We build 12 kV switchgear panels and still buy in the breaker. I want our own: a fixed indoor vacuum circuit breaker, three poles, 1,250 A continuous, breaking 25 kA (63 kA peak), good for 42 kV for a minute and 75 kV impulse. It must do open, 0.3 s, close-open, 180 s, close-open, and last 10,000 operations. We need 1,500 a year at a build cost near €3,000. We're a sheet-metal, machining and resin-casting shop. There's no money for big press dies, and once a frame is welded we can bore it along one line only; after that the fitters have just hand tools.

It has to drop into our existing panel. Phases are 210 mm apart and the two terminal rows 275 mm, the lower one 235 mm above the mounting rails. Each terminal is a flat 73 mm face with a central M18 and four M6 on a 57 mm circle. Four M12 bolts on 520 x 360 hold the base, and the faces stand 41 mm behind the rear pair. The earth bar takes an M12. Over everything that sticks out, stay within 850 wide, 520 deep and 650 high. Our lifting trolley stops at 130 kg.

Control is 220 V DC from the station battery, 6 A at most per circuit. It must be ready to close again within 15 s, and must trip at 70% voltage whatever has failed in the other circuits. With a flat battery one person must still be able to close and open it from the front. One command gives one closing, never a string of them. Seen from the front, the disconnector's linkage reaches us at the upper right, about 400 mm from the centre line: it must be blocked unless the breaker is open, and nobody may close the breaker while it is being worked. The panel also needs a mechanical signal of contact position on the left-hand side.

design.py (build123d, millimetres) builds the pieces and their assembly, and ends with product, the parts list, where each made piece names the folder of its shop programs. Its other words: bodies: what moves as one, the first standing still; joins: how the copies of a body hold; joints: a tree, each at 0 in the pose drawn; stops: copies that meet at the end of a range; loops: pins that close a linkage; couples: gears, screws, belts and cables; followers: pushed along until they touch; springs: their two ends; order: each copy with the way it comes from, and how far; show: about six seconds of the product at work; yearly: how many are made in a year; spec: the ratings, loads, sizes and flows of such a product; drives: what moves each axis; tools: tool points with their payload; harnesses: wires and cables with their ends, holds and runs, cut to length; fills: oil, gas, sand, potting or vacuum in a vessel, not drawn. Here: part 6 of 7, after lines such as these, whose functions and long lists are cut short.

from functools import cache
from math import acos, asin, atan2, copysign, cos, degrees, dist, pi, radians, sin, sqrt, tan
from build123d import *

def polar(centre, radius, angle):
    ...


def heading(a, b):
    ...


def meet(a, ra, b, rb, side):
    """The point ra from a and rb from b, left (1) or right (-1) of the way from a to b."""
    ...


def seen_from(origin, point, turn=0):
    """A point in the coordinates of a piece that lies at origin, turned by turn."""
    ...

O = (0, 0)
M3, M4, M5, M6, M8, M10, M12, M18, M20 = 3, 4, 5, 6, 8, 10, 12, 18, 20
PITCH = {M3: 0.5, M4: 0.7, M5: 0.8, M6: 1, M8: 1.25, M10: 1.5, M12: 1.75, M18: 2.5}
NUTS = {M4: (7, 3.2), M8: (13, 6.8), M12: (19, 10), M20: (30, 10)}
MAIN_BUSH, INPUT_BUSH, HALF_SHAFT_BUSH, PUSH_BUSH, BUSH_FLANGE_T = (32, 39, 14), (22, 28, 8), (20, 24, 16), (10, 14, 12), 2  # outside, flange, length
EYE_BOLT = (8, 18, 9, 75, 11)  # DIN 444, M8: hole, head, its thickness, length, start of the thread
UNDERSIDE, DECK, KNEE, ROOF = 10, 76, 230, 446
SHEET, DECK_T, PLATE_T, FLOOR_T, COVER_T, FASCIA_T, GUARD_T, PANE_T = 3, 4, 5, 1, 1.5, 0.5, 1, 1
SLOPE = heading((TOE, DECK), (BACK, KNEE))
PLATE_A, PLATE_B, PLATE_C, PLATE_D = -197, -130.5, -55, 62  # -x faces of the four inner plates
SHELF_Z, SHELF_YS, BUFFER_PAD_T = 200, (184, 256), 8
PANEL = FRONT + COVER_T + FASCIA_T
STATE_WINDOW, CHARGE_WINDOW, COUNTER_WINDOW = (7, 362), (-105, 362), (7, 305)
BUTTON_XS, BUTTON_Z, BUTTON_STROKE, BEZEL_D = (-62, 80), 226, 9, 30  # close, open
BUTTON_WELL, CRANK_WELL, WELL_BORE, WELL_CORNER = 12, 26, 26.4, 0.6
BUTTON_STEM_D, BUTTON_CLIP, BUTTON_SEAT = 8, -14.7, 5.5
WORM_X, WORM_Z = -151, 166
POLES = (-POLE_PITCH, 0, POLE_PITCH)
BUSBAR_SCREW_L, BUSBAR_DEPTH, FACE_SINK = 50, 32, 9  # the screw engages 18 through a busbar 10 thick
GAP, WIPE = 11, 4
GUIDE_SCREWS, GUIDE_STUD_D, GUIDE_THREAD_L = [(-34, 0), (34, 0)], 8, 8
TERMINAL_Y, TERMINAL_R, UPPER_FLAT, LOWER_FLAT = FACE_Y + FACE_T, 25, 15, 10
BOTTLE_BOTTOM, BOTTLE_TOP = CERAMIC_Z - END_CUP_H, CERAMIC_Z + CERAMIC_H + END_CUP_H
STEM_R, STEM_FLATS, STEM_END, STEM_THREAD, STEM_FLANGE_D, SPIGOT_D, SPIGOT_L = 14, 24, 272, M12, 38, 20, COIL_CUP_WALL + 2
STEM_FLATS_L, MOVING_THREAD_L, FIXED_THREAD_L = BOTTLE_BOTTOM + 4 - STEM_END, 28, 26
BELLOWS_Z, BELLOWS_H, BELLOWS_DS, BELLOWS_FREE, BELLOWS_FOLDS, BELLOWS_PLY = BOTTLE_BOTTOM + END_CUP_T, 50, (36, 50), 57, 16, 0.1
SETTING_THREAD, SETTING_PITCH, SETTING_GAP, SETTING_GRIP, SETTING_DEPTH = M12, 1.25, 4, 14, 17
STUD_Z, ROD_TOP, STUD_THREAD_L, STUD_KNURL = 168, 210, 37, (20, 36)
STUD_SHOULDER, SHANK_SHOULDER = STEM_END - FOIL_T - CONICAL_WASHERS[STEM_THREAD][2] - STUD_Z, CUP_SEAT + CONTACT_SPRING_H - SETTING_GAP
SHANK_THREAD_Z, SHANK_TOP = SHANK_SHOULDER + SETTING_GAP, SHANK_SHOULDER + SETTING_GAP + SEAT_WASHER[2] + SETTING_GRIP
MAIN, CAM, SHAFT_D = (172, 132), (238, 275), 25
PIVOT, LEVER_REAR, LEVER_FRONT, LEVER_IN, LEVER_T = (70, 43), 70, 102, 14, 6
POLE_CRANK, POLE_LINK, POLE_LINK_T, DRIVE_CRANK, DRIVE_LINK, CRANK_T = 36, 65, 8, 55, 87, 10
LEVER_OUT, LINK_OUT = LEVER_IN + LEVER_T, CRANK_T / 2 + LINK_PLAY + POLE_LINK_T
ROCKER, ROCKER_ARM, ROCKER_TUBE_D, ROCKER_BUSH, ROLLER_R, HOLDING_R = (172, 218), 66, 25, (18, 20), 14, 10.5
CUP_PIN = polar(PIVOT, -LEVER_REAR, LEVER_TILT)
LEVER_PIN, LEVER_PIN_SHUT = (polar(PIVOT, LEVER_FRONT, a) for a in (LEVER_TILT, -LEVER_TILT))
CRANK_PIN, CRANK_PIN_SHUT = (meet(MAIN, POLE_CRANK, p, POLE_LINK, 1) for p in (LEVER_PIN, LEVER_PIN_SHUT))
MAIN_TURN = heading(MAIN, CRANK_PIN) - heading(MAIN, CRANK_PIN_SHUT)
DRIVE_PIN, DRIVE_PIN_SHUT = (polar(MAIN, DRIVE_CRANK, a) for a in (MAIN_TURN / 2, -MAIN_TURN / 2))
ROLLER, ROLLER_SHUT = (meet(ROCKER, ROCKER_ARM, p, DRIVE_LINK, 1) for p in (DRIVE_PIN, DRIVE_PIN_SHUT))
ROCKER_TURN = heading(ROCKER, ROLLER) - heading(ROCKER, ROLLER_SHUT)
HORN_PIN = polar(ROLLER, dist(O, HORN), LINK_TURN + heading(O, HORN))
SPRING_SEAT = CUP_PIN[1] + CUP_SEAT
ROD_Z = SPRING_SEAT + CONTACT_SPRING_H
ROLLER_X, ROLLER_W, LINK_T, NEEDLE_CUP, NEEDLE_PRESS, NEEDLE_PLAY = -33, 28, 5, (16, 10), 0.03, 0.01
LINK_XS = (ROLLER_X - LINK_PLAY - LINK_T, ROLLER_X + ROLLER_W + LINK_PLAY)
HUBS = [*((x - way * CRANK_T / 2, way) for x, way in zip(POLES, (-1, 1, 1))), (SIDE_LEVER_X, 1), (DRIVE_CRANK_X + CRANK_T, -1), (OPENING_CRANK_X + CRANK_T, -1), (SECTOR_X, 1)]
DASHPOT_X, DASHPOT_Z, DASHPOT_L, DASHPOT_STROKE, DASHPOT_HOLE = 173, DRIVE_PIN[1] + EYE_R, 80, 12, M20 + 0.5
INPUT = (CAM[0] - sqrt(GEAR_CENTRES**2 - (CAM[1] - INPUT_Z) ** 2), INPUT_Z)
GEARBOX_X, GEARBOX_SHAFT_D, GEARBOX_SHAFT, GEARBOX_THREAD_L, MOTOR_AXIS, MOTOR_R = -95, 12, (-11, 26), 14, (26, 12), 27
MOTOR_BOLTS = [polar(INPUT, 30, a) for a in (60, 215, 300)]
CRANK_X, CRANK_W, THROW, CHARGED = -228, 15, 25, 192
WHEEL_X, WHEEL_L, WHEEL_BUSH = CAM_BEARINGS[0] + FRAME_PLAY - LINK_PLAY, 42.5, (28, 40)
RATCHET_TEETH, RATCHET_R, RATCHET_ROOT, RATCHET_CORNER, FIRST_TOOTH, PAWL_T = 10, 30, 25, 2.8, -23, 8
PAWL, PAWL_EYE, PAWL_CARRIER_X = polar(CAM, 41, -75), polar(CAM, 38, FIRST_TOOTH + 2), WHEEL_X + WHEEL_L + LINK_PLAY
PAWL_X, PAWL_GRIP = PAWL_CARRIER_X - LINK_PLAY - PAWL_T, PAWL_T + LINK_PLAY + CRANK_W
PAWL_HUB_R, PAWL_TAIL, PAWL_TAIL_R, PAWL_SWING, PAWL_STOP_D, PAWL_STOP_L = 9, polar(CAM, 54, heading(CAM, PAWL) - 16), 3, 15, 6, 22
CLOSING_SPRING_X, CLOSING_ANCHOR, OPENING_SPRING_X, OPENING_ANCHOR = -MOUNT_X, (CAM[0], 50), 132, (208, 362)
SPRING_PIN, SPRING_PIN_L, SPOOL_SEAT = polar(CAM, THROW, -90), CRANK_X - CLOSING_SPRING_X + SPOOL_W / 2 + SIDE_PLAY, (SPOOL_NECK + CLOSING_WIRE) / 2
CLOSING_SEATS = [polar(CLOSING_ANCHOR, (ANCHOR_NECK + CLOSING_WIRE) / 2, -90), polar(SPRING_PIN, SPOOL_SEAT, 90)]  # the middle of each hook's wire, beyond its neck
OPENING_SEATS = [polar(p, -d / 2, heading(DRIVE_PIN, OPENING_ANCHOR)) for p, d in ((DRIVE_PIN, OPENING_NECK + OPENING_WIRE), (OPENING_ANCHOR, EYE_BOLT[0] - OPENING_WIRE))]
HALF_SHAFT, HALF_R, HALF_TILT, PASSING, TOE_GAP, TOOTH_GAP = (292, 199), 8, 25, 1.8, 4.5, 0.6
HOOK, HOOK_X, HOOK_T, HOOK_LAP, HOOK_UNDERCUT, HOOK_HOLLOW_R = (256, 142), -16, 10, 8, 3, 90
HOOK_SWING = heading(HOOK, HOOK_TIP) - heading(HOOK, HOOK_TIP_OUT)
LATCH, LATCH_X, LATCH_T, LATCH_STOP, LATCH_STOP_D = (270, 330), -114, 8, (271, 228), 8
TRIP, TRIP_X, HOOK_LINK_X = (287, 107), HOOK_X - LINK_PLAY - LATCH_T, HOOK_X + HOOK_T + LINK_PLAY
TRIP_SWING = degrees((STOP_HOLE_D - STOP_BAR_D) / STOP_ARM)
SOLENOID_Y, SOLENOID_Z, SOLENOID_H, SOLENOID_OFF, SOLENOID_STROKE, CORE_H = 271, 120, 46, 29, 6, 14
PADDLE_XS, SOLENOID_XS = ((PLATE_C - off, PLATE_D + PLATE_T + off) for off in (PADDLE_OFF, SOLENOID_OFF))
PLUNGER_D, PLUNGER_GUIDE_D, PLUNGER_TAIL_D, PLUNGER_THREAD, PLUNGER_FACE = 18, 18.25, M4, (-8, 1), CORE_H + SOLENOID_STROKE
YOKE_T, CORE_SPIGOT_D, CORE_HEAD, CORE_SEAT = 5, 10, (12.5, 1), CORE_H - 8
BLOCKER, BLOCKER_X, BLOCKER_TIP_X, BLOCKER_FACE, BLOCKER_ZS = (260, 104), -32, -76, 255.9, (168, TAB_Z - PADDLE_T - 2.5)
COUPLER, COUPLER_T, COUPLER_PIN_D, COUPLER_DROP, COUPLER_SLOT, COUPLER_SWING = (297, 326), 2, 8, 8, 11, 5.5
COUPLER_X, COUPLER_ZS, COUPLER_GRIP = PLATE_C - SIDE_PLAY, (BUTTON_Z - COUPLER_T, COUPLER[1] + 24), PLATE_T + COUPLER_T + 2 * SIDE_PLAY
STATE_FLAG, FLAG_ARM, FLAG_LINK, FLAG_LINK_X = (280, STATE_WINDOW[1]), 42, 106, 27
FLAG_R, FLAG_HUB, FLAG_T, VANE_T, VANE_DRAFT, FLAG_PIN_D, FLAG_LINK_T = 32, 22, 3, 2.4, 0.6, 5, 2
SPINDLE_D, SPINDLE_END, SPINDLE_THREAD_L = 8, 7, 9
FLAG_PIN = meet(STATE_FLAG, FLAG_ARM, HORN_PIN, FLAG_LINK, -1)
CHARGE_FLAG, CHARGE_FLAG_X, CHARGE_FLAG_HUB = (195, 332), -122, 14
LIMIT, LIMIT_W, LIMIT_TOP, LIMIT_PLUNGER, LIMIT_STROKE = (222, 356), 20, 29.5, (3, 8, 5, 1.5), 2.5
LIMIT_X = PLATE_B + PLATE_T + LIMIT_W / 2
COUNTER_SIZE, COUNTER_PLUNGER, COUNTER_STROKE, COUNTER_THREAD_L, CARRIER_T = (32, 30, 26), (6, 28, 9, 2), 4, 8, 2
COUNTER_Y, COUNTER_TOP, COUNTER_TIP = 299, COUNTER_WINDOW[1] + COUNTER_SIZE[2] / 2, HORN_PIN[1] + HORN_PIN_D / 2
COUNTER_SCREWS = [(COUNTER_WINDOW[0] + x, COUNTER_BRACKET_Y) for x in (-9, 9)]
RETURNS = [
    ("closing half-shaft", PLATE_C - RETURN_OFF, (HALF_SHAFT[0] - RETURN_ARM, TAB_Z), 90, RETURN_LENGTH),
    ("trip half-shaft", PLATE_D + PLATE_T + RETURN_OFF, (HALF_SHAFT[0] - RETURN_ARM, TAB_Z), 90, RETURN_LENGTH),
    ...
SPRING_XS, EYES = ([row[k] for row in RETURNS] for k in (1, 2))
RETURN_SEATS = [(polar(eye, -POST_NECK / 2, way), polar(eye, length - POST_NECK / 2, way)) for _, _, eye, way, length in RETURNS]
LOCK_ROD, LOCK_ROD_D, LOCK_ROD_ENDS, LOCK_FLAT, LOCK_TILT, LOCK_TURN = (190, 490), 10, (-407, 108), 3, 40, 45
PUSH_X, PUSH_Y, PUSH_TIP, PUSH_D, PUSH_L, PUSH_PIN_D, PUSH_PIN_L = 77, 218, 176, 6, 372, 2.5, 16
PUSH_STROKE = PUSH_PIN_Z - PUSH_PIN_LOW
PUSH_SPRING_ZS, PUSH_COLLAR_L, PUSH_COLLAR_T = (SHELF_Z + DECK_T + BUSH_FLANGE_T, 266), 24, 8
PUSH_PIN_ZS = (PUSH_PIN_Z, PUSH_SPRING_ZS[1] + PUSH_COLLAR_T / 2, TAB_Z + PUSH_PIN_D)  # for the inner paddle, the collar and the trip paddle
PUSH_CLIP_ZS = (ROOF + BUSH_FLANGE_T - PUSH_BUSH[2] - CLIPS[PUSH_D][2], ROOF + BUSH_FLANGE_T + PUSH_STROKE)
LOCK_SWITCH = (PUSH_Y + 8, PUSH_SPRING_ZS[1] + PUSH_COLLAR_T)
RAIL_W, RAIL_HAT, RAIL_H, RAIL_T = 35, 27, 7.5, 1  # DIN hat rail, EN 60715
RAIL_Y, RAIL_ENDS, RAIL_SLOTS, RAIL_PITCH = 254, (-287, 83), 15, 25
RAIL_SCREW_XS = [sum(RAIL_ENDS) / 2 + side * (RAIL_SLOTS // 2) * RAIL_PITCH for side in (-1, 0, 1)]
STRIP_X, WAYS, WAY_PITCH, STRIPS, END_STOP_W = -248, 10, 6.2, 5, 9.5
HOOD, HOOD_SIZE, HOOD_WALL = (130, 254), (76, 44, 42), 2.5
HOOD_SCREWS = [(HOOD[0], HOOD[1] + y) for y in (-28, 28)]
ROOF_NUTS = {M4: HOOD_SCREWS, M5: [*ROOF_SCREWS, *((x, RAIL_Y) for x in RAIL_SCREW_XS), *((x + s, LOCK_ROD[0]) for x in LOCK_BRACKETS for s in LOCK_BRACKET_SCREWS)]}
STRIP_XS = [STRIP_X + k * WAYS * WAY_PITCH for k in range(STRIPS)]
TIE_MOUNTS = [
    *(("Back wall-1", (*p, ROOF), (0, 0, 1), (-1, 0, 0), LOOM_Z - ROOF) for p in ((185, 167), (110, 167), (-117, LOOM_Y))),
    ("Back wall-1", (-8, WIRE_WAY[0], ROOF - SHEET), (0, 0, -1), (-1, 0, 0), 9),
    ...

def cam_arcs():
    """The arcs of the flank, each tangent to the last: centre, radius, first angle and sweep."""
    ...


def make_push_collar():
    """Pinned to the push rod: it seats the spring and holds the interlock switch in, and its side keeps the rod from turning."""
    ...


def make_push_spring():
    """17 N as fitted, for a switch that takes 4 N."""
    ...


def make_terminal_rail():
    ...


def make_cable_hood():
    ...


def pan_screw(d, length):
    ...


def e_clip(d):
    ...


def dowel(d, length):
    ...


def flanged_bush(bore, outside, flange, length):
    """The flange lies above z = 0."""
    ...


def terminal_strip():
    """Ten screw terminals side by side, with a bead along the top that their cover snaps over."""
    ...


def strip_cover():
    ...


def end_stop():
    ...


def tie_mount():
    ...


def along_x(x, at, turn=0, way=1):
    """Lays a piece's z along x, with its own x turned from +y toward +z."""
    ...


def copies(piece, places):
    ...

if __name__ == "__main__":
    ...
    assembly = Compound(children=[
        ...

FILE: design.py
        *copies(dowel(PUSH_PIN_D, PUSH_PIN_L), [along_x(PUSH_X - across / 2, (PUSH_Y, z)) for z, across in zip(PUSH_PIN_ZS, (PUSH_PIN_L, PUSH_PIN_L, PUSH_D))]),  # Push pin
        *copies(flanged_bush(PUSH_D + 0.1, *PUSH_BUSH), [Pos(PUSH_X, PUSH_Y, z) for z in (SHELF_Z + DECK_T, ROOF)]),  # Push bush
        Pos(PUSH_X, PUSH_Y, PUSH_SPRING_ZS[1]) * make_push_collar(),  # Push collar-1
        Pos(PUSH_X, PUSH_Y, PUSH_SPRING_ZS[0]) * make_push_spring(),  # Push spring-1
        *copies(e_clip(6), [Pos(PUSH_X, PUSH_Y, z) * Rot(0, 0, 180) for z in PUSH_CLIP_ZS]),  # Push clip
        Pos(0, RAIL_Y, ROOF) * make_terminal_rail(),  # Terminal rail-1
        *copies(pan_screw(M5, 8), [Pos(x, RAIL_Y, ROOF + RAIL_T) for x in RAIL_SCREW_XS]),  # Rail screw
        *copies(terminal_strip(), [Pos(x, RAIL_Y, ROOF + RAIL_H) for x in STRIP_XS]),  # Terminal strip
        *copies(strip_cover(), [Pos(x, RAIL_Y, ROOF + RAIL_H) for x in STRIP_XS]),  # Strip cover
        *copies(end_stop(), [Pos(x, RAIL_Y, ROOF + RAIL_H) for x in (STRIP_X - END_STOP_W, STRIP_X + STRIPS * WAYS * WAY_PITCH)]),  # End stop
        Pos(*HOOD, ROOF) * make_cable_hood(),  # Cable hood-1
        *copies(pan_screw(M4, 8), [Pos(*p, ROOF + HOOD_WALL) for p in HOOD_SCREWS]),  # Hood screw
        *copies(tie_mount(), [Plane(seat, x_dir=way, z_dir=up).location for _, seat, up, way, _ in TIE_MOUNTS]),  # Tie mount
    ])


# Product

GREY, ZINC, YELLOW_ZINC, OLIVE_ZINC, BLACK, SILVER = "#d9dcdb paint", "zinc steel", "#b9a75c zinc steel", "#3d3a28 zinc steel", "blackened steel", "silver"
PHASES = (1, 2, 3)
X, Y, Z = [1, 0, 0], [0, 1, 0], [0, 0, 1]
NX, NY, NZ = [-1, 0, 0], [0, -1, 0], [0, 0, -1]


def made(material, finish, *names, **more):
    return {name: {"folder": name.lower().replace(" ", "_").replace("-", "_"), "material": material, "finish": finish, **more} for name in names}


def bought(what, *names, **more):
    return {name: {"bought": what, **more} for name in names}


def thread(d, start, end, male=False, fine=None):
    return {"male": male, "d": d, "pitch": fine or PITCH[d], "from": list(start), "to": list(end)}


def each(name, *numbers):
    return [f"{name}-{n}" for n in numbers]


def every(name, count):
    return each(name, *range(1, count + 1))


def nth(number, *names):
    return [f"{name}-{number}" for name in names]


def share(name, count, group):
    """The copies that belong to one pole, face or side, where each has count of them."""
    return each(name, *range(count * (group - 1) + 1, count * group + 1))


def clipped(name, *numbers):
    return each(name, *numbers) + each(f"{name} clip", *numbers)


def joined(kind, host, guests):
    return [[guest, host, kind] for guest in guests]


def paired(kind, guests, hosts):
    return [[guest, host, kind] for guest, host in zip(guests, hosts, strict=True)]


def hinge(name, x, at, on="frame", axis=X, **more):
    return {"name": name, "type": "hinge", "on": on, "moves": name, "at": [x, *at], "axis": axis, **more}


def slide(name, at, axis, low, high, on="frame", **more):
    return {"name": name, "type": "slide", "on": on, "moves": name, "at": list(at), "axis": axis, "range": [low, high], **more}


def stop(joint, at, *between):
    return {"joint": joint, "at": at, "between": list(between)}


def follower(joint, toward, *between):
    return {"joint": joint, "between": list(between), "toward": toward}


def spring(copy, body, start, other, end):
    return {"copy": copy, "from": [body, list(start)], "to": [other, list(end)]}


def by(x=0, y=0, z=0):
    return [x, y, z]


def put(names, *moves):
    """A step of assembly; the moves lead from its place outward."""
    return {"put": [names] if isinstance(names, str) else names, **({"path": list(moves)} if moves else {})}


def formed(name, how):
    return {"put": [name], "in_place": how}


def unit(name, steps, *moves):
    return [{"group": name, "steps": steps}, put(f"@{name}", *moves)]


OUT, UP, DOWN, BEHIND = by(y=220), by(z=160), by(z=-160), by(y=-80)

pieces = {
    **made("mild steel S235", GREY, "Spring cheek", "Control cheek", "Side boss", "Deck", "Back wall", "Foot bar", "Sill", "Spring plate", "Gear plate", "Motor plate", "Trip plate",
           "Lever bracket", "Buffer shelf", "Buffer pad", "Bearing housing", "Anchor lug"),
    **made("mild steel S235", ZINC, "Camshaft housing", "One-way housing"),
    **made("steel DC01", GREY, "Front cover", "Gear guard", "Lifting guard"),
    **made("steel DC01", OLIVE_ZINC, "Floor plate"),
    **made("steel DC01", YELLOW_ZINC, "Terminal rail"),
    **made("steel DC01", ZINC, "Closing paddle", "Trip paddle", "Close coupler", "Blocking lever", "Solenoid yoke", "Flag link", "Counter bracket", "Board carrier"),
    **made("structural steel S355", ZINC, "Rod bracket", "Outer paddle", "Inner paddle", "Push collar", "Stay plate"),
    **made("PC", "#34383b plastic", "Fascia", "Hole cover"),
    **made("PC", "clear", "Window pane"),
    **made("HDPE", "white plastic", "Shaft plug"),
    **made("cast epoxy", "#4f2817 plastic", "Pole body", "Insulating rod"),
    **made("PC V0", "#3b2923 plastic", "Pole cap"),
    **made("brass C360", "brass", "Pole insert"),
    **made("copper ETP", SILVER, "Upper terminal", "Lower terminal", threads=[thread(M18, (0, TERMINAL_Y, 0), (0, TERMINAL_Y + BUSBAR_DEPTH, 0))]),
    **made("copper ETP", SILVER, "Face plate"),
    **made("laminated busbar copper", "copper", "Flexible link"),
    **made("aluminium 6063-T6", "#202020 anodised aluminium", "Heat sink"),
    **made("ceramic Al2O3", "white plastic", "Envelope"),
    **made("stainless steel 304L", "stainless steel", "End cup", "End shield", "Bellows cover", "Contact support"),
    **made("stainless steel 316L", "stainless steel", "Bellows"),
    **made("copper OFHC", "copper", "Fixed stem", "Contact cup", "Seal ring", "Vapour shield", "Shield crown"),
    **made("copper OFHC", "copper", "Moving stem", threads=[thread(STEM_THREAD, (0, 0, 0), (0, 0, MOVING_THREAD_L))]),
    **made("copper-chromium contact", "copper", "Contact"),
    **made("silicone", "grey rubber", "Cushion"),
    **made("PBT-GF30 V0", "white plastic", "Stem guide"),
    **made("rubber NBR", "black rubber", "Hook buffer"),
    **made("steel C45", ZINC, "Rod stud", threads=[thread(STEM_THREAD, (0, 0, STUD_SHOULDER), (0, 0, STUD_SHOULDER + STUD_THREAD_L), male=True)]),
    **made("steel C45", ZINC, "Rod insert", threads=[thread(SETTING_THREAD, (0, 0, 0), (0, 0, SETTING_DEPTH), fine=SETTING_PITCH)]),
    **made("steel C45", ZINC, "Rod shank", threads=[thread(SETTING_THREAD, (0, 0, SHANK_THREAD_Z), (0, 0, SHANK_TOP), male=True, fine=SETTING_PITCH)]),
    **made("steel C45", ZINC, "Spring cup", "Main shaft", "Spring crank", "Spring anchor", "Switch cam", "Pawl carrier", "Clutch cup", "Latch stud", "Flag stud", "Blocking stud", "Hand worm"),
    **made("cold-heading steel C10C", ZINC, "Horn pin", "Lockout pin", set=True),
    **made("structural steel S355", YELLOW_ZINC, "Pole lever", "Pole link", "Pole crank", "Drive crank", "Interlock sector", "Crank hub", "Rocker arm", "Rocker tube", "Drive link", "Lockout link", "Hook link"),
    **made("alloy steel 42CrMo4", BLACK, "Camshaft", "Link pin", "Crank pin", "Lever pivot", "Opening pin", "Rocker pin", "Spring pin", "Catch stud", "Stop bar", "Back stop", "Pawl pin",
           "Closing half-shaft", "Trip half-shaft", "Gear wheel", "Pinion"),
    **made("case-hardening steel 16MnCr5", BLACK, "Cam", "Cam roller", "Holding roller", "Roller pin", "Catch roller", "Buffer roller", "Closing latch", "Trip latch", "Holding hook", "Driving pawl", "Input shaft"),
    **made("free-cutting steel 11SMnPb30", ZINC, "Link spacer", "Cam spacer", "Bearing spacer", "Short sleeve", "Long sleeve", "Interlock rod", "Push rod", "Coupler pin"),
    **made("mild steel S235", ZINC, "Solenoid core", set=True),
    **made("free-cutting steel 11SMnPb30", ZINC, "Solenoid plunger", threads=[thread(PLUNGER_TAIL_D, *((0, 0, z) for z in PLUNGER_THREAD), male=True)]),
    **made("bronze CuSn12", "bronze", "Lever hub", "Spring spool", "Worm wheel", "Worm block"),
    # The hooked springs are not coated, and keep the black of their oil-tempered wire
    **made("spring steel", BLACK, "Closing spring", "Opening spring", "Contact spring", "Return spring", "Latch spring", "Hook spring", "Plunger spring", "Button spring", "Push spring"),
    **made("PBT-GF30 V0", "black plastic", "Solenoid bobbin"),
    **made("copper winding", "copper", "Solenoid winding"),
    **made("PA6", "black plastic", "Bezel", "Crank guide"),
    **made("ABS", "#2f9e58 plastic", "Close button", folder="button"),
    **made("ABS", "#d8342a plastic", "Open button", folder="button"),
    **made("PA6-GF30", "#3f9c7d plastic", "State flag", "Charge flag"),
    **made("ABS V0", "#d3dae2 plastic", "Cable hood"),
    **made("FR4", "green plastic", "Control board"),
    **bought("ISO4017 M12x20", "Mounting bolt"),
    **bought("ISO4017 M10x25", "Pole bolt"),
    **bought("ISO4017 M10x30", "Stay bolt"),
    **bought("ISO4017 M6x16", "Motor bolt"),
    **bought("ISO4017 M5x12", "Worm block bolt"),
    **bought("ISO4017 M5x8", "Auxiliary bolt"),
    **bought("ISO4017 M4x10", "Yoke bolt"),
    **bought("ISO4017 M4x8", "Counter bracket bolt", "Flag bolt"),
    **bought("socket cap screw M18x50, DIN 912", "Busbar screw", finish=BLACK, material="steel", grams=160, threads=[thread(M18, (0, 0, 0), (0, 0, -BUSBAR_SCREW_L), male=True)]),
    **bought("washer 19 x 34 x 3, DIN 125", "Busbar washer", finish="brass", material="steel", grams=15),
    **bought("spring washer 18, DIN 127", "Busbar spring washer", finish=BLACK, material="spring steel", grams=12),
    **bought("ISO4762 M12x40", "Stem screw"),
    **bought("ISO4762 M10x55", "Spring pin screw"),
    **bought("ISO4762 M8x25", "Foil screw"),
    **bought("ISO4762 M8x20", "Earth bolt", finish=YELLOW_ZINC),
    **bought("ISO4762 M6x16", "Face screw", "Sink screw", finish=BLACK),
    **bought("ISO4762 M5x16", "Rod screw", finish=YELLOW_ZINC),
    **bought("ISO4762 M5x10", "Housing screw", "Guide screw"),
    **bought("weld stud with inside thread M5, 8 x 10, ISO 13918", "Guide stud", finish="stainless steel", material="stainless steel 304", grams=3,
             threads=[thread(M5, (0, 0, 0), (0, 0, GUIDE_THREAD_L))]),
    **bought("slotted shims 35 x 30 for M10, 0.1 to 1 thick, a pack of 2", "Stay shims", finish="stainless steel", material="stainless steel 304", grams=13),
    **bought("ISO7380 M5x8", "Floor screw"),
    **bought("ROD M8x80", "Anchor stud"),
    **bought("eye bolt M8x75, DIN 444, threaded to the head, 8.8", "Eye bolt", finish=ZINC, material="steel", grams=36, threads=[thread(M8, (0, 0, EYE_BOLT[4]), (0, 0, EYE_BOLT[3]), male=True)]),
    **bought("ISO7045 M5x10", "Cover screw"),
    **bought("ISO7045 M5x8", "Bracket screw", "Rail screw"),
    **bought("ISO7045 M4x10", "Paddle screw"),
    **bought("ISO7045 M4x8", "Hood screw", "Carrier screw"),
    **bought("CLINCH M5", "Roof nut"),
    **bought("CLINCH M4", "Carrier nut", "Hood nut"),
    **bought("ISO7045 M4x25", "Limit screw"),
    **bought("ISO7045 M3x8", "Counter screw", "Board screw"),
    **bought("ISO7089 M12", "Mounting washer"),
    **bought("conical washer 12, DIN 6796", "Stem washer", "Stud washer", finish=BLACK, material="spring steel", grams=12),
    **bought("conical washer 10, DIN 6796", "Pole washer", "Stay washer", finish=BLACK, material="spring steel", grams=6.5),
    **bought("heavy washer 13 x 35 x 5, DIN 6340", "Seat washer", finish=BLACK, material="steel", grams=32),
    **bought("ISO7089 M10", "Spring pin washer"),
    **bought("ISO7089 M8", "Earth washer"),
    **bought("ISO7089 M5", "Guide washer"),
    **bought("conical washer 8, DIN 6796", "Foil washer", finish=BLACK, material="spring steel", grams=3),
    **bought("serrated lock washer 8, DIN 6798", "Earth lock washer", finish=ZINC, material="spring steel", grams=0.7),
    **bought("serrated lock washer 6, DIN 6798", "Motor washer", finish=ZINC, material="spring steel", grams=0.4),
    **bought("serrated lock washer 5, DIN 6798", "Cover washer", finish=ZINC, material="spring steel", grams=0.3),
    **bought("serrated lock washer 4, DIN 6798", "Yoke washer", finish=ZINC, material="spring steel", grams=0.1),
    **bought("weld nut M12, DIN 929", "Earth weld nut", finish="steel", material="mild steel S235", grams=14, threads=[thread(M12, (0, 0, 0), (0, 0, NUTS[M12][1]))]),
    **bought("rubber grommet for a hole of 26, panel 5", "Plate grommet", finish="black rubber", material="rubber EPDM", grams=2),
    **bought("oval rubber grommet 64 x 32, panel 3", "Roof grommet", finish="black rubber", material="rubber EPDM", grams=3),
    **bought("ISO4032 M8", "Earth nut", "Counter nut"),
    **bought("ISO7040 M8", "Stud nut", "Tension nut"),
    **bought("ISO10511 M4", "Plunger nut"),
    **bought("ISO4035 M20x1.5", "Dashpot nut"),
    **bought("coiled spring pin 8 x 40, ISO 8748", "Hub pin", "Camshaft pin", finish=BLACK, material="spring steel", grams=11),
    **bought("grooved pin 8 x 24, ISO 8741", "Latch stop", finish=ZINC, material="steel", grams=9),
    **bought("grooved pin 8 x 32, ISO 8741", "Lift pin", finish=ZINC, material="steel", grams=12),
    **bought("grooved pin 6 x 22, ISO 8741", "Pawl stop", finish=ZINC, material="steel", grams=5),
    **bought("grooved pin 4 x 50, ISO 8741", "Trip finger", finish=ZINC, material="steel", grams=5),
    **bought("coiled spring pin 5 x 32, ISO 8748", "Clutch pin", finish=BLACK, material="spring steel", grams=3.6),
    **bought("coiled spring pin 5 x 24, ISO 8748", "Pinion pin", finish=BLACK, material="spring steel", grams=2.7),
    **bought("grooved pin 2.5 x 16, ISO 8740", "Push pin", finish="steel", material="steel", grams=0.6),
    **bought("STANDOFF M3x8", "Standoff"),
    **bought("DIN6799 12", "Lever pivot clip", "Rocker pin clip", "Closing half-shaft clip", "Trip half-shaft clip"),
    **bought("DIN6799 9", "Link pin clip", "Crank pin clip", "Opening pin clip", "Roller pin clip", "Back stop clip"),
    **bought("DIN6799 8", "Latch stud clip", "Flag stud clip", "Blocking stud clip", "Pawl pin clip", "Rod clip"),
    **bought("DIN6799 6", "Catch stud clip", "Coupler pin clip", "Button clip"),
    **bought("DIN6799 5", "Push clip"),
    **bought("DIN6799 4", "Horn pin clip", "State flag clip"),
    **bought("circlip 52 x 2, DIN 472", "One-way circlip", finish=BLACK, material="spring steel", grams=9, flexible=True),
    **bought("circlip 47 x 1.75, DIN 472", "Housing circlip", finish=BLACK, material="spring steel", grams=7, flexible=True),
    **bought("circlip 25 x 1.2, DIN 471", "Shaft circlip", finish=BLACK, material="spring steel", grams=2, flexible=True),
    **bought("parallel key 8 x 7 x 14, DIN 6885 B", "Cam key", finish="steel", material="steel", grams=6),
    **bought("parallel key 8 x 6 x 14, DIN 6885-3", "One-way key", finish="steel", material="steel", grams=5),
    **bought("grooved pin with neck 6 x 16, DIN 1469", "Spring post", finish=ZINC, material="steel", grams=3),
    **bought("grooved pin with neck 6 x 30, DIN 1469", "Blocking post", "Hook post", finish=ZINC, material="steel", grams=6),
    **bought("grooved pin with neck 6 x 45, DIN 1469", "Long spring post", finish=ZINC, material="steel", grams=10),
    **bought("grooved pin with neck 6 x 60, DIN 1469", "Hook spring anchor", finish=ZINC, material="steel", grams=13),
    **bought("zirconium getter ring 60 x 50 on steel", "Getter", finish="steel", material="stainless steel 304", grams=6),
    **bought("BEARING 6005", "Bearing outer ring", "Bearing inner ring"),
    **bought("one-way ball bearing with sprags CSK 25 P, 25 x 52 x 15, 85 N m", "One-way outer ring", finish="steel", material="steel", grams=100),
    **bought("one-way ball bearing with sprags CSK 25 P, 25 x 52 x 15, 85 N m", "One-way inner ring", finish="steel", material="steel", grams=45),
    **bought("drawn cup needle roller bearing HK 1210, 12 x 16 x 10", "Needle bearing", finish="steel", material="steel", grams=4.6),
    **bought("flanged bronze bush 25 x 32 x 14", "Main bush", finish="bronze", material="sintered bronze", grams=36),
    **bought("flanged bronze bush 16 x 20 x 16", "Half-shaft bush", finish="bronze", material="sintered bronze", grams=14),
    **bought("flanged bronze bush 16 x 22 x 8, bore F7 as fitted", "Input bush", finish="bronze", material="sintered bronze", grams=13),
    **bought("flanged bronze bush 6 x 10 x 12", "Push bush", finish="bronze", material="sintered bronze", grams=5),
    **bought("wrapped bronze bush 16 x 18 x 20", "Rocker bush", finish="bronze", material="phosphor bronze", grams=9),
    **bought("wrapped bronze bush 25 x 28 x 40", "Wheel bush", finish="bronze", material="phosphor bronze", grams=42),
    **bought("drawn cup roller clutch HF 1616, 16 x 22 x 16, 20.5 N m", "Motor clutch", finish="steel", material="steel", grams=14),
    **bought("drawn cup roller clutch with bearings HFL 1626, 16 x 22 x 26, 20.5 N m", "Worm clutch", finish="steel", material="steel", grams=22),
    **bought("worm gear motor 220 V DC 70 W, 20 rpm, 12 N m", "Gearmotor", finish="aluminium", material="steel", grams=1600,
             threads=[thread(M6, *((*seen_from(INPUT, p), PLATE_C - GEARBOX_X - z) for z in (0, GEARBOX_THREAD_L))) for p in MOTOR_BOLTS]),
    **bought("worm gear motor 220 V DC 70 W, 20 rpm, 12 N m", "Gearmotor shaft", finish="steel", material="steel", grams=35),

    **bought("oil dashpot M20x1.5, stroke 12, 40 J", "Dashpot", finish=BLACK, material="steel", grams=140, threads=[thread(M20, (0, 0, 0), (0, 0, DASHPOT_L), male=True, fine=1.5)]),
    **bought("oil dashpot M20x1.5, stroke 12, 40 J", "Dashpot rod", finish="chrome", material="steel", grams=12),
    **bought("rotary auxiliary switch 8 NO 8 NC, 250 V 10 A", "Auxiliary switch", finish="black plastic", material="PBT-GF30", grams=380),
    **bought("rotary auxiliary switch 8 NO 8 NC, 250 V 10 A", "Auxiliary rotor", finish=ZINC, material="steel", grams=90,
             threads=[thread(M4, *((0, 0, SPINDLE_END - PLATE_D - PLATE_T + z) for z in (0, SPINDLE_THREAD_L)))]),
    **bought("limit switch with blow-out magnets, 1 NO 2 NC, 220 V DC 3 A", "Limit switch", finish="black plastic", material="PBT-GF30", grams=40),
    **bought("limit switch with blow-out magnets, 1 NO 2 NC, 220 V DC 3 A", "Limit plunger", finish="red plastic", material="acetal (POM)", grams=0.2),
    **bought("mechanical stroke counter, 5 digits", "Counter", finish="black plastic", material="ABS", grams=35,
             threads=[thread(M3, *((x - COUNTER_WINDOW[0], y - COUNTER_Y, COUNTER_SIZE[2] / 2 - z) for z in (0, COUNTER_THREAD_L))) for x, y in COUNTER_SCREWS]),
    **bought("mechanical stroke counter, 5 digits", "Counter plunger", finish=ZINC, material="steel", grams=6),
    **bought("screw terminal blocks for DIN rail, 10 ways, 4 mm2, 500 V 32 A", "Terminal strip", finish="#86bfd2 plastic", material="PA6", grams=90),
    **bought("snap-on cover for terminal blocks, 10 ways", "Strip cover", finish="clear", material="PC", grams=3, flexible=True),
    **bought("self-adhesive cable tie mount 19 x 19", "Tie mount", finish="black plastic", material="ABS", grams=1),
    **bought("end clamp for DIN rail", "End stop", finish="#86bfd2 plastic", material="PA6", grams=10),
}

# The rollers and the spring spool turn on their pins, and go with them here
bodies = {
    "frame": ["Deck-1"],
    "camshaft": [*nth(1, "Camshaft", "Cam", "Cam key", "Cam spacer", "Bearing spacer", "Spring crank", "Spring spool", "Pawl carrier", "Switch cam", "Catch roller"),
                 *nth(1, "Spring pin", "Spring pin washer", "Spring pin screw", "Pawl stop", "One-way inner ring", "One-way key"),
                 *clipped("Catch stud", 1), *clipped("Pawl pin", 1), *every("Camshaft pin", 3), "Bearing inner ring-3", "Shaft circlip-3", "Spring post-6"],
    "gear wheel": nth(1, "Gear wheel", "Wheel bush"),
    "driving pawl": ["Driving pawl-1", "Spring post-5"],
    "input shaft": nth(1, "Input shaft", "Pinion", "Pinion pin"),
    "motor shaft": nth(1, "Gearmotor shaft", "Clutch cup", "Clutch pin", "Motor clutch"),
    "hand worm": ["Hand worm-1"],
    "worm wheel": nth(1, "Worm wheel", "Worm clutch"),
    "rocker": ["Rocker tube-1", "Cam roller-1", "Holding roller-1", *every("Needle bearing", 2), *every("Rocker arm", 2), *every("Rocker bush", 2), *clipped("Roller pin", 1)],
    "drive link 1": ["Drive link-1", *clipped("Horn pin", 1)],
    "drive link 2": nth(1, "Lockout link", "Lockout pin"),
    "main shaft": [*nth(1, "Main shaft", "Buffer roller", "Interlock sector"), *every("Crank hub", 7), *every("Hub pin", 7), *every("Pole crank", 4), *every("Drive crank", 2), *every("Bearing inner ring", 2),
                   *every("Shaft circlip", 2), *clipped("Opening pin", 1), *clipped("Link pin", 7), *each("Link spacer", 4, 5), *clipped("Crank pin", *PHASES)],
    **{f"pole link {n}": [f"Pole link-{n}"] for n in range(1, 7)},
    **{f"pole lever {p}": [*share("Pole lever", 2, p), *nth(p, "Lever hub", "Link spacer"), *clipped("Link pin", p, p + 3)] for p in PHASES},
    **{f"contact {p}": [*nth(p, "Moving stem", "Bellows cover", "Rod stud", "Stud washer", "Insulating rod", "Rod insert", "Rod shank", "Seat washer"),
                        *nth(2 * p - 1, "Contact", "Contact cup", "Contact support")] for p in PHASES},
    **{f"wipe {p}": [f"Spring cup-{p}"] for p in PHASES},
    "dashpot": ["Dashpot rod-1"],
    "closing latch": ["Closing latch-1", "Spring post-4"],
    "trip latch": ["Trip latch-1", "Hook link-1", *clipped("Crank pin", 4)],
    "holding hook": ["Holding hook-1", "Hook post-1"],
    "closing half-shaft": [*clipped("Closing half-shaft", 1), "Closing paddle-1", *share("Paddle screw", 2, 1)],
    "trip half-shaft": [*clipped("Trip half-shaft", 1), "Trip paddle-1", "Trip finger-1", *share("Paddle screw", 2, 2)],
    "blocking lever": ["Blocking lever-1"],
    "close coupler": ["Close coupler-1"],
    "closing plunger": nth(1, "Solenoid plunger", "Plunger nut"),
    "trip plunger": nth(2, "Solenoid plunger", "Plunger nut"),
    "close button": ["Close button-1", "Button clip-1"],
    "open button": ["Open button-1", "Button clip-2"],
    "state flag": [*clipped("State flag", 1), "Auxiliary rotor-1", "Flag bolt-1"],
    "flag link": ["Flag link-1"],
    "charge flag": ["Charge flag-1"],
    "limit switch": ["Limit plunger-1"],
    "interlock switch": ["Limit plunger-2"],
    "counter": ["Counter plunger-1"],
    "interlock rod": [*nth(1, "Interlock rod", "Outer paddle", "Inner paddle"), *every("Rod screw", 2), *every("Rod clip", 2)],
    "push rod": [*nth(1, "Push rod", "Push collar"), *every("Push pin", 3), *every("Push clip", 2)],
}

cheeks = nth(1, "Spring cheek", "Control cheek")
plates = nth(1, "Spring plate", "Gear plate", "Motor plate", "Trip plate")
cranks = [*every("Pole crank", 4), *every("Drive crank", 2), "Interlock sector-1"]
seats = every("Bearing housing", 2) + nth(1, "Camshaft housing", "One-way housing")
roof_nuts = every("Roof nut", len(ROOF_NUTS[M5])) + every("Hood nut", len(ROOF_NUTS[M4]))
clip_counts = {"Lever pivot": 3, "Link pin": 7, "Crank pin": 4, "Opening pin": 1, "Rocker pin": 2, "Roller pin": 1, "Horn pin": 1, "Coupler pin": 1, "Catch stud": 1,
               "Pawl pin": 1, "Latch stud": 1, "Flag stud": 1, "Blocking stud": 1, "Closing half-shaft": 1, "Trip half-shaft": 1, "State flag": 1}
# The rod studs and the screws that have no lock washer or lock nut are set with thread-locker, which is not listed as a join
joins = [
    # The frame and the cranks are MIG welded; plates and lever brackets, whose holes are finished, lie in a jig on mandrels through them
    *(join for side, name in enumerate(cheeks, 1) for join in joined("weld", name, ["Deck-1", "Back wall-1", *nth(side, "Foot bar", "Bearing housing", "Lifting guard"), *share("Side boss", 2, side)])),
    *joined("weld", "Deck-1", ["Back wall-1", "Earth weld nut-1", *every("Lever bracket", 3)]),
    *joined("weld", "Back wall-1", [*plates, *every("Lifting guard", 2), "Anchor lug-1"]),
    *joined("weld", "Gear guard-1", [cheeks[0], "Deck-1", plates[1]]),
    *joined("weld", "Sill-1", plates + every("Foot bar", 2)),
    *joined("weld", "Buffer shelf-1", [plates[3], cheeks[1], "Buffer pad-1"]),
    *paired("weld", cranks, every("Crank hub", 7)),
    *joined("weld", "Rocker tube-1", every("Rocker arm", 2)),
    *paired("press", [*every("Bearing outer ring", 3), "One-way outer ring-1"], seats),
    # The inner rings of the main shaft's ball bearings are a light push fit
    *joined("press", "Main shaft-1", every("Bearing inner ring", 2) + every("Hub pin", 7)),
    *paired("press", every("Hub pin", 7), every("Crank hub", 7)),
    *joined("press", "Camshaft-1", every("Camshaft pin", 3)),
    *paired("press", every("Camshaft pin", 3), nth(1, "Spring crank", "Pawl carrier", "Switch cam")),
    *paired("press", every("Main bush", 2) + every("Input bush", 2) + every("Half-shaft bush", 3), plates[2:] + plates[:2] + plates[1:]),
    *joined("press", "Rocker tube-1", every("Rocker bush", 2)),
    *paired("press", nth(1, "Opening pin", "Pawl stop", "Catch stud", "Wheel bush", "Trip finger"), ["Drive crank-2", *nth(1, "Pawl carrier", "Switch cam", "Gear wheel", "Trip half-shaft")]),
    *paired("stake", nth(1, "Horn pin", "Lockout pin"), nth(1, "Drive link", "Lockout link")),
    ["Pinion pin-1", "Input shaft-1", "press"],
    *paired("press", nth(1, "Motor clutch", "Worm clutch", "Pinion pin", "Clutch pin", "Clutch pin"), nth(1, "Clutch cup", "Worm wheel", "Pinion", "Clutch cup", "Gearmotor shaft")),
    *paired("press", every("Needle bearing", 2), nth(1, "Cam roller", "Holding roller")),
    *paired("press", every("Spring post", 7), [*plates[2:], plates[1], *nth(1, "Closing latch", "Driving pawl", "Pawl carrier"), plates[2]]),
    *paired("press", nth(1, "Latch stop", "Lift pin", "Blocking post"), [plates[1], plates[1], plates[2]]),
    ["Hook buffer-1", "Back stop-1", "glue"],
    *paired("press", nth(1, "Long spring post", "Hook spring anchor", "Hook post"), [plates[1], plates[3], "Holding hook-1"]),
    *paired("stake", every("Solenoid core", 2), every("Solenoid yoke", 2)),
    *paired("glue", every("Solenoid winding", 2), every("Solenoid bobbin", 2)),  # varnish
    *joined("press", "Board carrier-1", every("Standoff", 4) + every("Carrier nut", 2)),  # clinched
    *joined("press", "Back wall-1", roof_nuts),  # clinched
    *joined("press", "Push rod-1", every("Push pin", 3)),
    ["Push pin-2", "Push collar-1", "press"],
    *paired("press", every("Push bush", 2), ["Buffer shelf-1", "Back wall-1"]),
    *paired("snap", [*every("Plate grommet", 2), "Roof grommet-1"], [*plates[2:], "Back wall-1"]),
    *joined("glue", "Front cover-1", ["Fascia-1", *every("Window pane", 3)]),
    *paired("glue", every("Hole cover", 2), cheeks),
    *paired("glue", every("Tie mount", len(TIE_MOUNTS)), [host for host, *_ in TIE_MOUNTS]),
    ["Shaft plug-1", cheeks[0], "snap"],
    *joined("snap", "Front cover-1", [*every("Bezel", 2), "Crank guide-1"]),
    *joined("snap", "Terminal rail-1", every("Terminal strip", STRIPS) + every("End stop", 2)),  # the end stops also clamp with screws of their own
    *paired("snap", every("Strip cover", STRIPS), every("Terminal strip", STRIPS)),
    *(join for name, count in clip_counts.items() for join in paired("snap", every(f"{name} clip", count), every(name, count))),
    *paired("snap", every("Button clip", 2), nth(1, "Close button", "Open button")),
    *joined("snap", "Interlock rod-1", every("Rod clip", 2)),
    *joined("snap", "Back stop-1", every("Back stop clip", 2)),
    *joined("snap", "Push rod-1", every("Push clip", 2)),
    *paired("snap", [*every("Housing circlip", 3), "One-way circlip-1", *every("Shaft circlip", 3)], seats + nth(1, "Main shaft", "Main shaft", "Camshaft")),
]
for p in PHASES:
    lower_cup, upper_cup = share("End cup", 2, p)
    joins += [
        *joined("braze", f"Envelope-{p}", [*share("Seal ring", 2, p), f"Vapour shield-{p}"]),
        *paired("braze", share("Seal ring", 2, p), [lower_cup, upper_cup]),
        *paired("braze", share("Contact cup", 2, p), nth(p, "Moving stem", "Fixed stem")),
        *paired("braze", share("Contact", 2, p) + share("Contact support", 2, p), 2 * share("Contact cup", 2, p)),
        *paired("braze", share("End shield", 2, p), [lower_cup, upper_cup]),
        [f"Fixed stem-{p}", upper_cup, "braze"],
        [f"Shield crown-{p}", f"Vapour shield-{p}", "braze"],
        [f"Bellows cover-{p}", f"Moving stem-{p}", "braze"],
        [f"Bellows-{p}", lower_cup, "braze"],
        [f"Getter-{p}", upper_cup, "weld"],  # spot weld
        *joined("weld", lower_cup, share("Guide stud", 2, p)),  # stud welds
        *([f"Cushion-{p}", insert, "overmould"] for insert in (f"Envelope-{p}", *share("Seal ring", 2, p))),
        *([f"Pole body-{p}", insert, "overmould"] for insert in [*nth(p, "Cushion", "Fixed stem", "Upper terminal", "Lower terminal"), lower_cup, upper_cup, *share("Pole insert", 5, p), *share("Guide stud", 2, p)]),
        *([f"Insulating rod-{p}", insert, "overmould"] for insert in nth(p, "Rod stud", "Rod insert")),
        [f"Pole cap-{p}", f"Pole body-{p}", "snap"],
        *([f"Lever hub-{p}", plate, "press"] for plate in share("Pole lever", 2, p)),
    ]

link_xs = [x + side * (LINK_OUT - POLE_LINK_T / 2) for x in POLES for side in (-1, 1)]
drive_xs = [x + LINK_T / 2 for x in LINK_XS[::-1]]
# Camshaft and trip latch are freed by their solenoids as by their buttons, and the trip latch by the interlock too
joints = [
    hinge("camshaft", PLATE_B, CAM, after={"close button": BUTTON_STROKE}),
    hinge("gear wheel", WHEEL_X + WHEEL_L / 2, CAM, after={"close button": BUTTON_STROKE}),
    hinge("driving pawl", PAWL_X + PAWL_T / 2, PAWL, "camshaft", axis=NX, range=[0, PAWL_SWING]),
    hinge("input shaft", WORM_X, INPUT),
    hinge("motor shaft", GEARBOX_X, INPUT),
    hinge("hand worm", WORM_X, (INPUT[0], WORM_Z), axis=Y),
    hinge("worm wheel", WORM_X, INPUT),
    hinge("rocker", 0, ROCKER, axis=NX, range=[0, ROCKER_TURN + 1.9]),
    hinge("main shaft", 0, MAIN, axis=NX, range=[0, MAIN_TURN + 2.5]),
    *(hinge(f"drive link {n}", x, DRIVE_PIN, "main shaft") for n, x in enumerate(drive_xs, 1)),
    *(hinge(f"pole lever {p}", x, PIVOT, axis=NX) for p, x in zip(PHASES, POLES)),
    *(hinge(f"pole link {n}", x, LEVER_PIN, f"pole lever {(n + 1) // 2}") for n, x in enumerate(link_xs, 1)),
    *(slide(f"contact {p}", (x, 0, BOTTLE_BOTTOM), Z, 0, GAP, flexes=f"Flexible link-{p}") for p, x in zip(PHASES, POLES)),
    *(slide(f"wipe {p}", (x, 0, CUP_PIN[1]), Z, 0, WIPE + 1, f"contact {p}") for p, x in zip(PHASES, POLES)),
    slide("dashpot", (DASHPOT_X, DRIVE_PIN[0], DASHPOT_Z), NZ, 0, DASHPOT_STROKE),
    hinge("closing latch", LATCH_X + LATCH_T / 2, LATCH, range=[0, 12]),
    hinge("trip latch", HOOK_X + HOOK_T / 2, TRIP, axis=NX, range=[0, TRIP_SWING], after={"open button": BUTTON_STROKE}),
    hinge("holding hook", HOOK_X + HOOK_T / 2, HOOK, "trip latch", range=[0, HOOK_SWING]),
    hinge("closing half-shaft", PADDLE_XS[0], HALF_SHAFT, range=[0, 23]),
    hinge("trip half-shaft", 0, HALF_SHAFT, range=[0, 22]),
    hinge("blocking lever", SPRING_XS[5], BLOCKER, axis=NX, range=[0, 7.5]),
    hinge("close coupler", COUPLER_X - COUPLER_T / 2, COUPLER, axis=NZ, about=NX, type="turn-slide", range={"slide": [0, COUPLER_SLOT], "turn": [0, COUPLER_SWING]}),
    *(slide(name, (x, SOLENOID_Y, SOLENOID_Z + SOLENOID_H), NZ, 0, SOLENOID_STROKE) for name, x in zip(("closing plunger", "trip plunger"), SOLENOID_XS)),
    *(slide(name, (x, PANEL, BUTTON_Z), NY, 0, BUTTON_STROKE) for name, x in zip(("close button", "open button"), BUTTON_XS)),
    hinge("state flag", PLATE_D, STATE_FLAG),
    hinge("flag link", FLAG_LINK_X + FLAG_LINK_T / 2, HORN_PIN, "drive link 1"),
    hinge("charge flag", SPRING_XS[2], CHARGE_FLAG, axis=NX, range=[0, 13]),
    slide("limit switch", (LIMIT_X, *LIMIT), NZ, 0, LIMIT_STROKE),
    slide("interlock switch", (PUSH_X, *LOCK_SWITCH), NZ, 0, LIMIT_STROKE),
    slide("counter", (COUNTER_WINDOW[0], HORN_PIN[0], COUNTER_WINDOW[1]), NZ, 0, COUNTER_STROKE),
    hinge("interlock rod", 0, LOCK_ROD, axis=NX, range=[0, LOCK_TURN]),
    slide("push rod", (PUSH_X, PUSH_Y, ROOF), NZ, 0, PUSH_STROKE),
]

stops = [
    stop("main shaft", 0, "Buffer roller-1", "Dashpot-1"),
    *(stop(f"contact {p}", GAP, *share("Contact", 2, p)) for p in PHASES),
    stop("driving pawl", PAWL_SWING, "Driving pawl-1", "Pawl stop-1"),
    *(stop("close coupler.slide", end, "Close coupler-1", "Coupler pin-1") for end in (0, COUPLER_SLOT)),
    stop("closing latch", 0, "Closing latch-1", "Latch stop-1"),
    *(stop("trip latch", end, "Trip latch-1", "Stop bar-1") for end in (0, TRIP_SWING)),
    stop("holding hook", HOOK_SWING, "Holding hook-1", "Stop bar-1"),
    *(stop(name, 0, f"Plunger nut-{n}", f"Solenoid core-{n}") for n, name in enumerate(("closing plunger", "trip plunger"), 1)),
    *(stop(name, SOLENOID_STROKE, f"Solenoid plunger-{n}", f"Solenoid core-{n}") for n, name in enumerate(("closing plunger", "trip plunger"), 1)),
    *(stop(name.lower(), 0, f"Button clip-{n}", f"Bezel-{n}") for n, name in enumerate(("Close button", "Open button"), 1)),
    *(stop(name.lower(), BUTTON_STROKE, f"{name}-1", f"Bezel-{n}") for n, name in enumerate(("Close button", "Open button"), 1)),
]

loops = [
    *({"between": [f"drive link {n}", "rocker"], "at": [x, *ROLLER], "axis": X} for n, x in enumerate(drive_xs, 1)),
    *({"between": [f"pole link {n}", "main shaft"], "at": [x, *CRANK_PIN], "axis": X} for n, x in enumerate(link_xs, 1)),
    {"between": ["flag link", "state flag"], "at": [FLAG_LINK_X + FLAG_LINK_T / 2, *FLAG_PIN], "axis": X},
]

followers = [
    follower("driving pawl", -1, "Driving pawl-1", "Gear wheel-1", "Lift pin-1"),  # by it the wheel pulls the camshaft over dead centre, and the closing spring draws it on from there
    {"joint": "rocker", "between": ["Cam roller-1", "Cam-1"], "pushed": True},  # the hook holds it closed, and the opening and contact springs bring it back
    follower("holding hook", 1, "Holding hook-1", "Holding roller-1"),
    *(follower(f"contact {p}", 1, f"Rod shank-{p}", f"Link pin-{p}") for p in PHASES),
    *(follower(f"wipe {p}", -1, f"Spring cup-{p}", f"Link pin-{p}") for p in PHASES),
    follower("dashpot", 1, "Dashpot rod-1", "Buffer roller-1"),
    follower("counter", 1, "Counter plunger-1", "Horn pin-1"),
    follower("closing latch", -1, "Closing latch-1", "Catch roller-1"),
    follower("charge flag", 1, "Charge flag-1", "Switch cam-1"),
    follower("limit switch", 1, "Limit plunger-1", "Charge flag-1"),
    follower("push rod", -1, "Push pin-1", "Inner paddle-1"),
    follower("interlock switch", 1, "Limit plunger-2", "Push collar-1"),
    follower("close coupler.slide", -1, "Close coupler-1", "Lockout pin-1"),
    follower("close coupler.turn", -1, "Close coupler-1", "Close button-1", "Button clip-1"),  # the closing paddle brings it back
    follower("closing half-shaft", -1, "Closing paddle-1", "Close coupler-1", "Solenoid plunger-1"),
    follower("trip half-shaft", -1, "Trip paddle-1", "Open button-1", "Solenoid plunger-2", "Push pin-3"),
    follower("blocking lever", 1, "Blocking lever-1", "Trip finger-1"),
]

springs = [
    # The hook stays above its spool as the crank goes round, so the spring's length is counted down from the pin's axis
    spring("Closing spring-1", "frame", (CLOSING_SPRING_X, *polar(CLOSING_SEATS[0], SPOOL_SEAT, -90)), "camshaft", (CLOSING_SPRING_X, *SPRING_PIN)),
    spring("Opening spring-1", "frame", (OPENING_SPRING_X, *OPENING_SEATS[1]), "main shaft", (OPENING_SPRING_X, *OPENING_SEATS[0])),
    *(spring(f"Contact spring-{p}", f"wipe {p}", (x, 0, SPRING_SEAT), f"contact {p}", (x, 0, ROD_Z)) for p, x in zip(PHASES, POLES)),
    # The air outside presses each bellows toward closing, which is not listed as a load
    *(spring(f"Bellows-{p}", "frame", (x, 0, BELLOWS_Z), f"contact {p}", (x, 0, BELLOWS_Z + BELLOWS_H)) for p, x in zip(PHASES, POLES)),
    *(spring(name, "camshaft" if body == "driving pawl" else "frame", (x, *post), body, (x, *eye))
      for name, (body, x, *_), (eye, post) in zip([*every("Return spring", 3), *nth(1, "Latch spring", "Hook spring"), *each("Return spring", 4, 5, 6)], RETURNS, RETURN_SEATS)),
    *(spring(f"Plunger spring-{n}", "frame", (x, SOLENOID_Y, SOLENOID_Z + CORE_SEAT), body, (x, SOLENOID_Y, SOLENOID_Z + PLUNGER_FACE))
      for n, (body, x) in enumerate(zip(("closing plunger", "trip plunger"), SOLENOID_XS), 1)),
    *(spring(f"Button spring-{n}", "frame", (x, PANEL - BUTTON_WELL, BUTTON_Z), body, (x, PANEL + BUTTON_SEAT, BUTTON_Z)) for n, (body, x) in enumerate(zip(("close button", "open button"), BUTTON_XS), 1)),
    spring("Push spring-1", "frame", (PUSH_X, PUSH_Y, PUSH_SPRING_ZS[0]), "push rod", (PUSH_X, PUSH_Y, PUSH_SPRING_ZS[1])),
]


def cam_strokes():
    """The turns of camshaft and rocker at points of the flank, from its foot to the dwell."""
    for centre, radius, start, sweep in cam_arcs()[::-1]:
        count = 1 + sweep // 25
        for k in reversed(range(count)):
            on_cam = polar(centre, radius + ROLLER_R, start + sweep * k / count)
            roller = meet(ROCKER, ROCKER_ARM, CAM, dist(O, on_cam), -1)
            yield (heading(CAM, roller) - heading(O, on_cam)) % 360, heading(ROCKER, ROLLER) - heading(ROCKER, roller)


def move(seconds, to, **more):
    return {"move": to, "seconds": seconds, **more}


def charging(done):
    """The wheel takes the camshaft over dead centre; the pawl lifts, and the wheel runs on to its next tooth as the motor runs down."""
    run = 360 * (CHARGED * RATCHET_TEETH // 360 + 1) / RATCHET_TEETH
    return [move(0.9, {"gear wheel": done * run + CHARGED, "camshaft": done * 360 + CHARGED}, steady=True), move(0.2, {"gear wheel": (done + 1) * run})]


def closing(release, stroke, turned):
    """The release frees the charged camshaft, the cam closes the breaker, and the roller settles under the hook."""
    return [
        move(0.2, {release: stroke}),
        *(move(0.05, {"camshaft": turned + turn, "rocker": lift + 0.4}, steady=True) for turn, lift in cam_strokes()),
        move(0.3, {"camshaft": turned + 360, release: 0}),
        move(0.2, {"rocker": ROCKER_TURN}),
    ]


def opening(release, stroke):
    """The release frees the trip latch, the springs open the breaker, and the latch resets."""
    return [move(0.2, {release: stroke}), move(0.1, {"trip latch": TRIP_SWING}), move(0.4, {"rocker": 0}), move(0.1, {"trip latch": 0}), move(0.2, {release: 0})]


def frame_steps():
    return [
        put(cheeks[0]),
        put("Deck-1", by(x=30)),
        put("Earth weld nut-1", DOWN),
        *unit("back wall", [put("Back wall-1"), put(roof_nuts, by(z=-40), OUT)], UP),
        put(plates[0], by(z=-18), OUT),
        put(plates[1:], by(z=-18), OUT),
        *unit("shelf", [put("Buffer shelf-1"), put("Buffer pad-1", UP)], by(x=260)),
        put("Anchor lug-1", by(z=-8), by(x=260)),
        put(cheeks[1], by(x=30)),
        put("Gear guard-1", DOWN),
        put(every("Foot bar", 2) + every("Lever bracket", 3), DOWN),
        put("Sill-1", DOWN),
        put(every("Lifting guard", 2), by(z=-25), OUT),
        put(every("Bearing housing", 2), OUT),
        put(share("Side boss", 2, 1), by(x=-20)),
        put(share("Side boss", 2, 2), by(x=20)),
        put([*every("Main bush", 2), *nth(1, "Input bush", "Long spring post", "Blocking post"), *each("Half-shaft bush", 1, 3), *each("Spring post", 2, 3)], by(x=20), OUT),
        put(["Input bush-2", "Hook spring anchor-1"], by(x=-20), OUT),
        put("Push bush-1", by(z=45), OUT),
        put(["Push bush-2", "Roof grommet-1"], UP),
        put(every("Plate grommet", 2), by(x=20), by(z=-30), OUT),
        put("Earth washer-1", BEHIND),
        put("Earth bolt-1", by(0, *polar(O, 60, SLOPE + 90))),
        *(put(name, by(0, *polar(O, 20, SLOPE - 90)), by(z=60), OUT) for name in nth(1, "Earth lock washer", "Earth nut")),
    ]


def main_shaft_steps():
    welded = [[put(f"Crank hub-{n}"), put(cranks[n - 1], by(x=-20 * way))] for n, (_, way) in enumerate(HUBS, 1)]
    welded[5] += [put("Opening pin-1", by(x=-40)), put("Buffer roller-1", by(x=30)), put("Opening pin clip-1", by(y=30))]
    return [
        *(step for n in (1, 2, 3, 5, 6, 7) for step in unit(f"crank {n}", welded[n - 1], OUT)),
        put("Main shaft-1", by(x=620)),
        put("Shaft circlip-1", by(x=80)),
        *(put(names, by(x=80 * side)) for n, side in ((1, -1), (2, 1)) for names in (nth(n, "Bearing outer ring", "Bearing inner ring"), f"Housing circlip-{n}")),
        put("Shaft circlip-2", by(x=80)),
        *unit("side lever", welded[3], by(x=50)),
        put(every("Hub pin", 7), OUT),
    ]
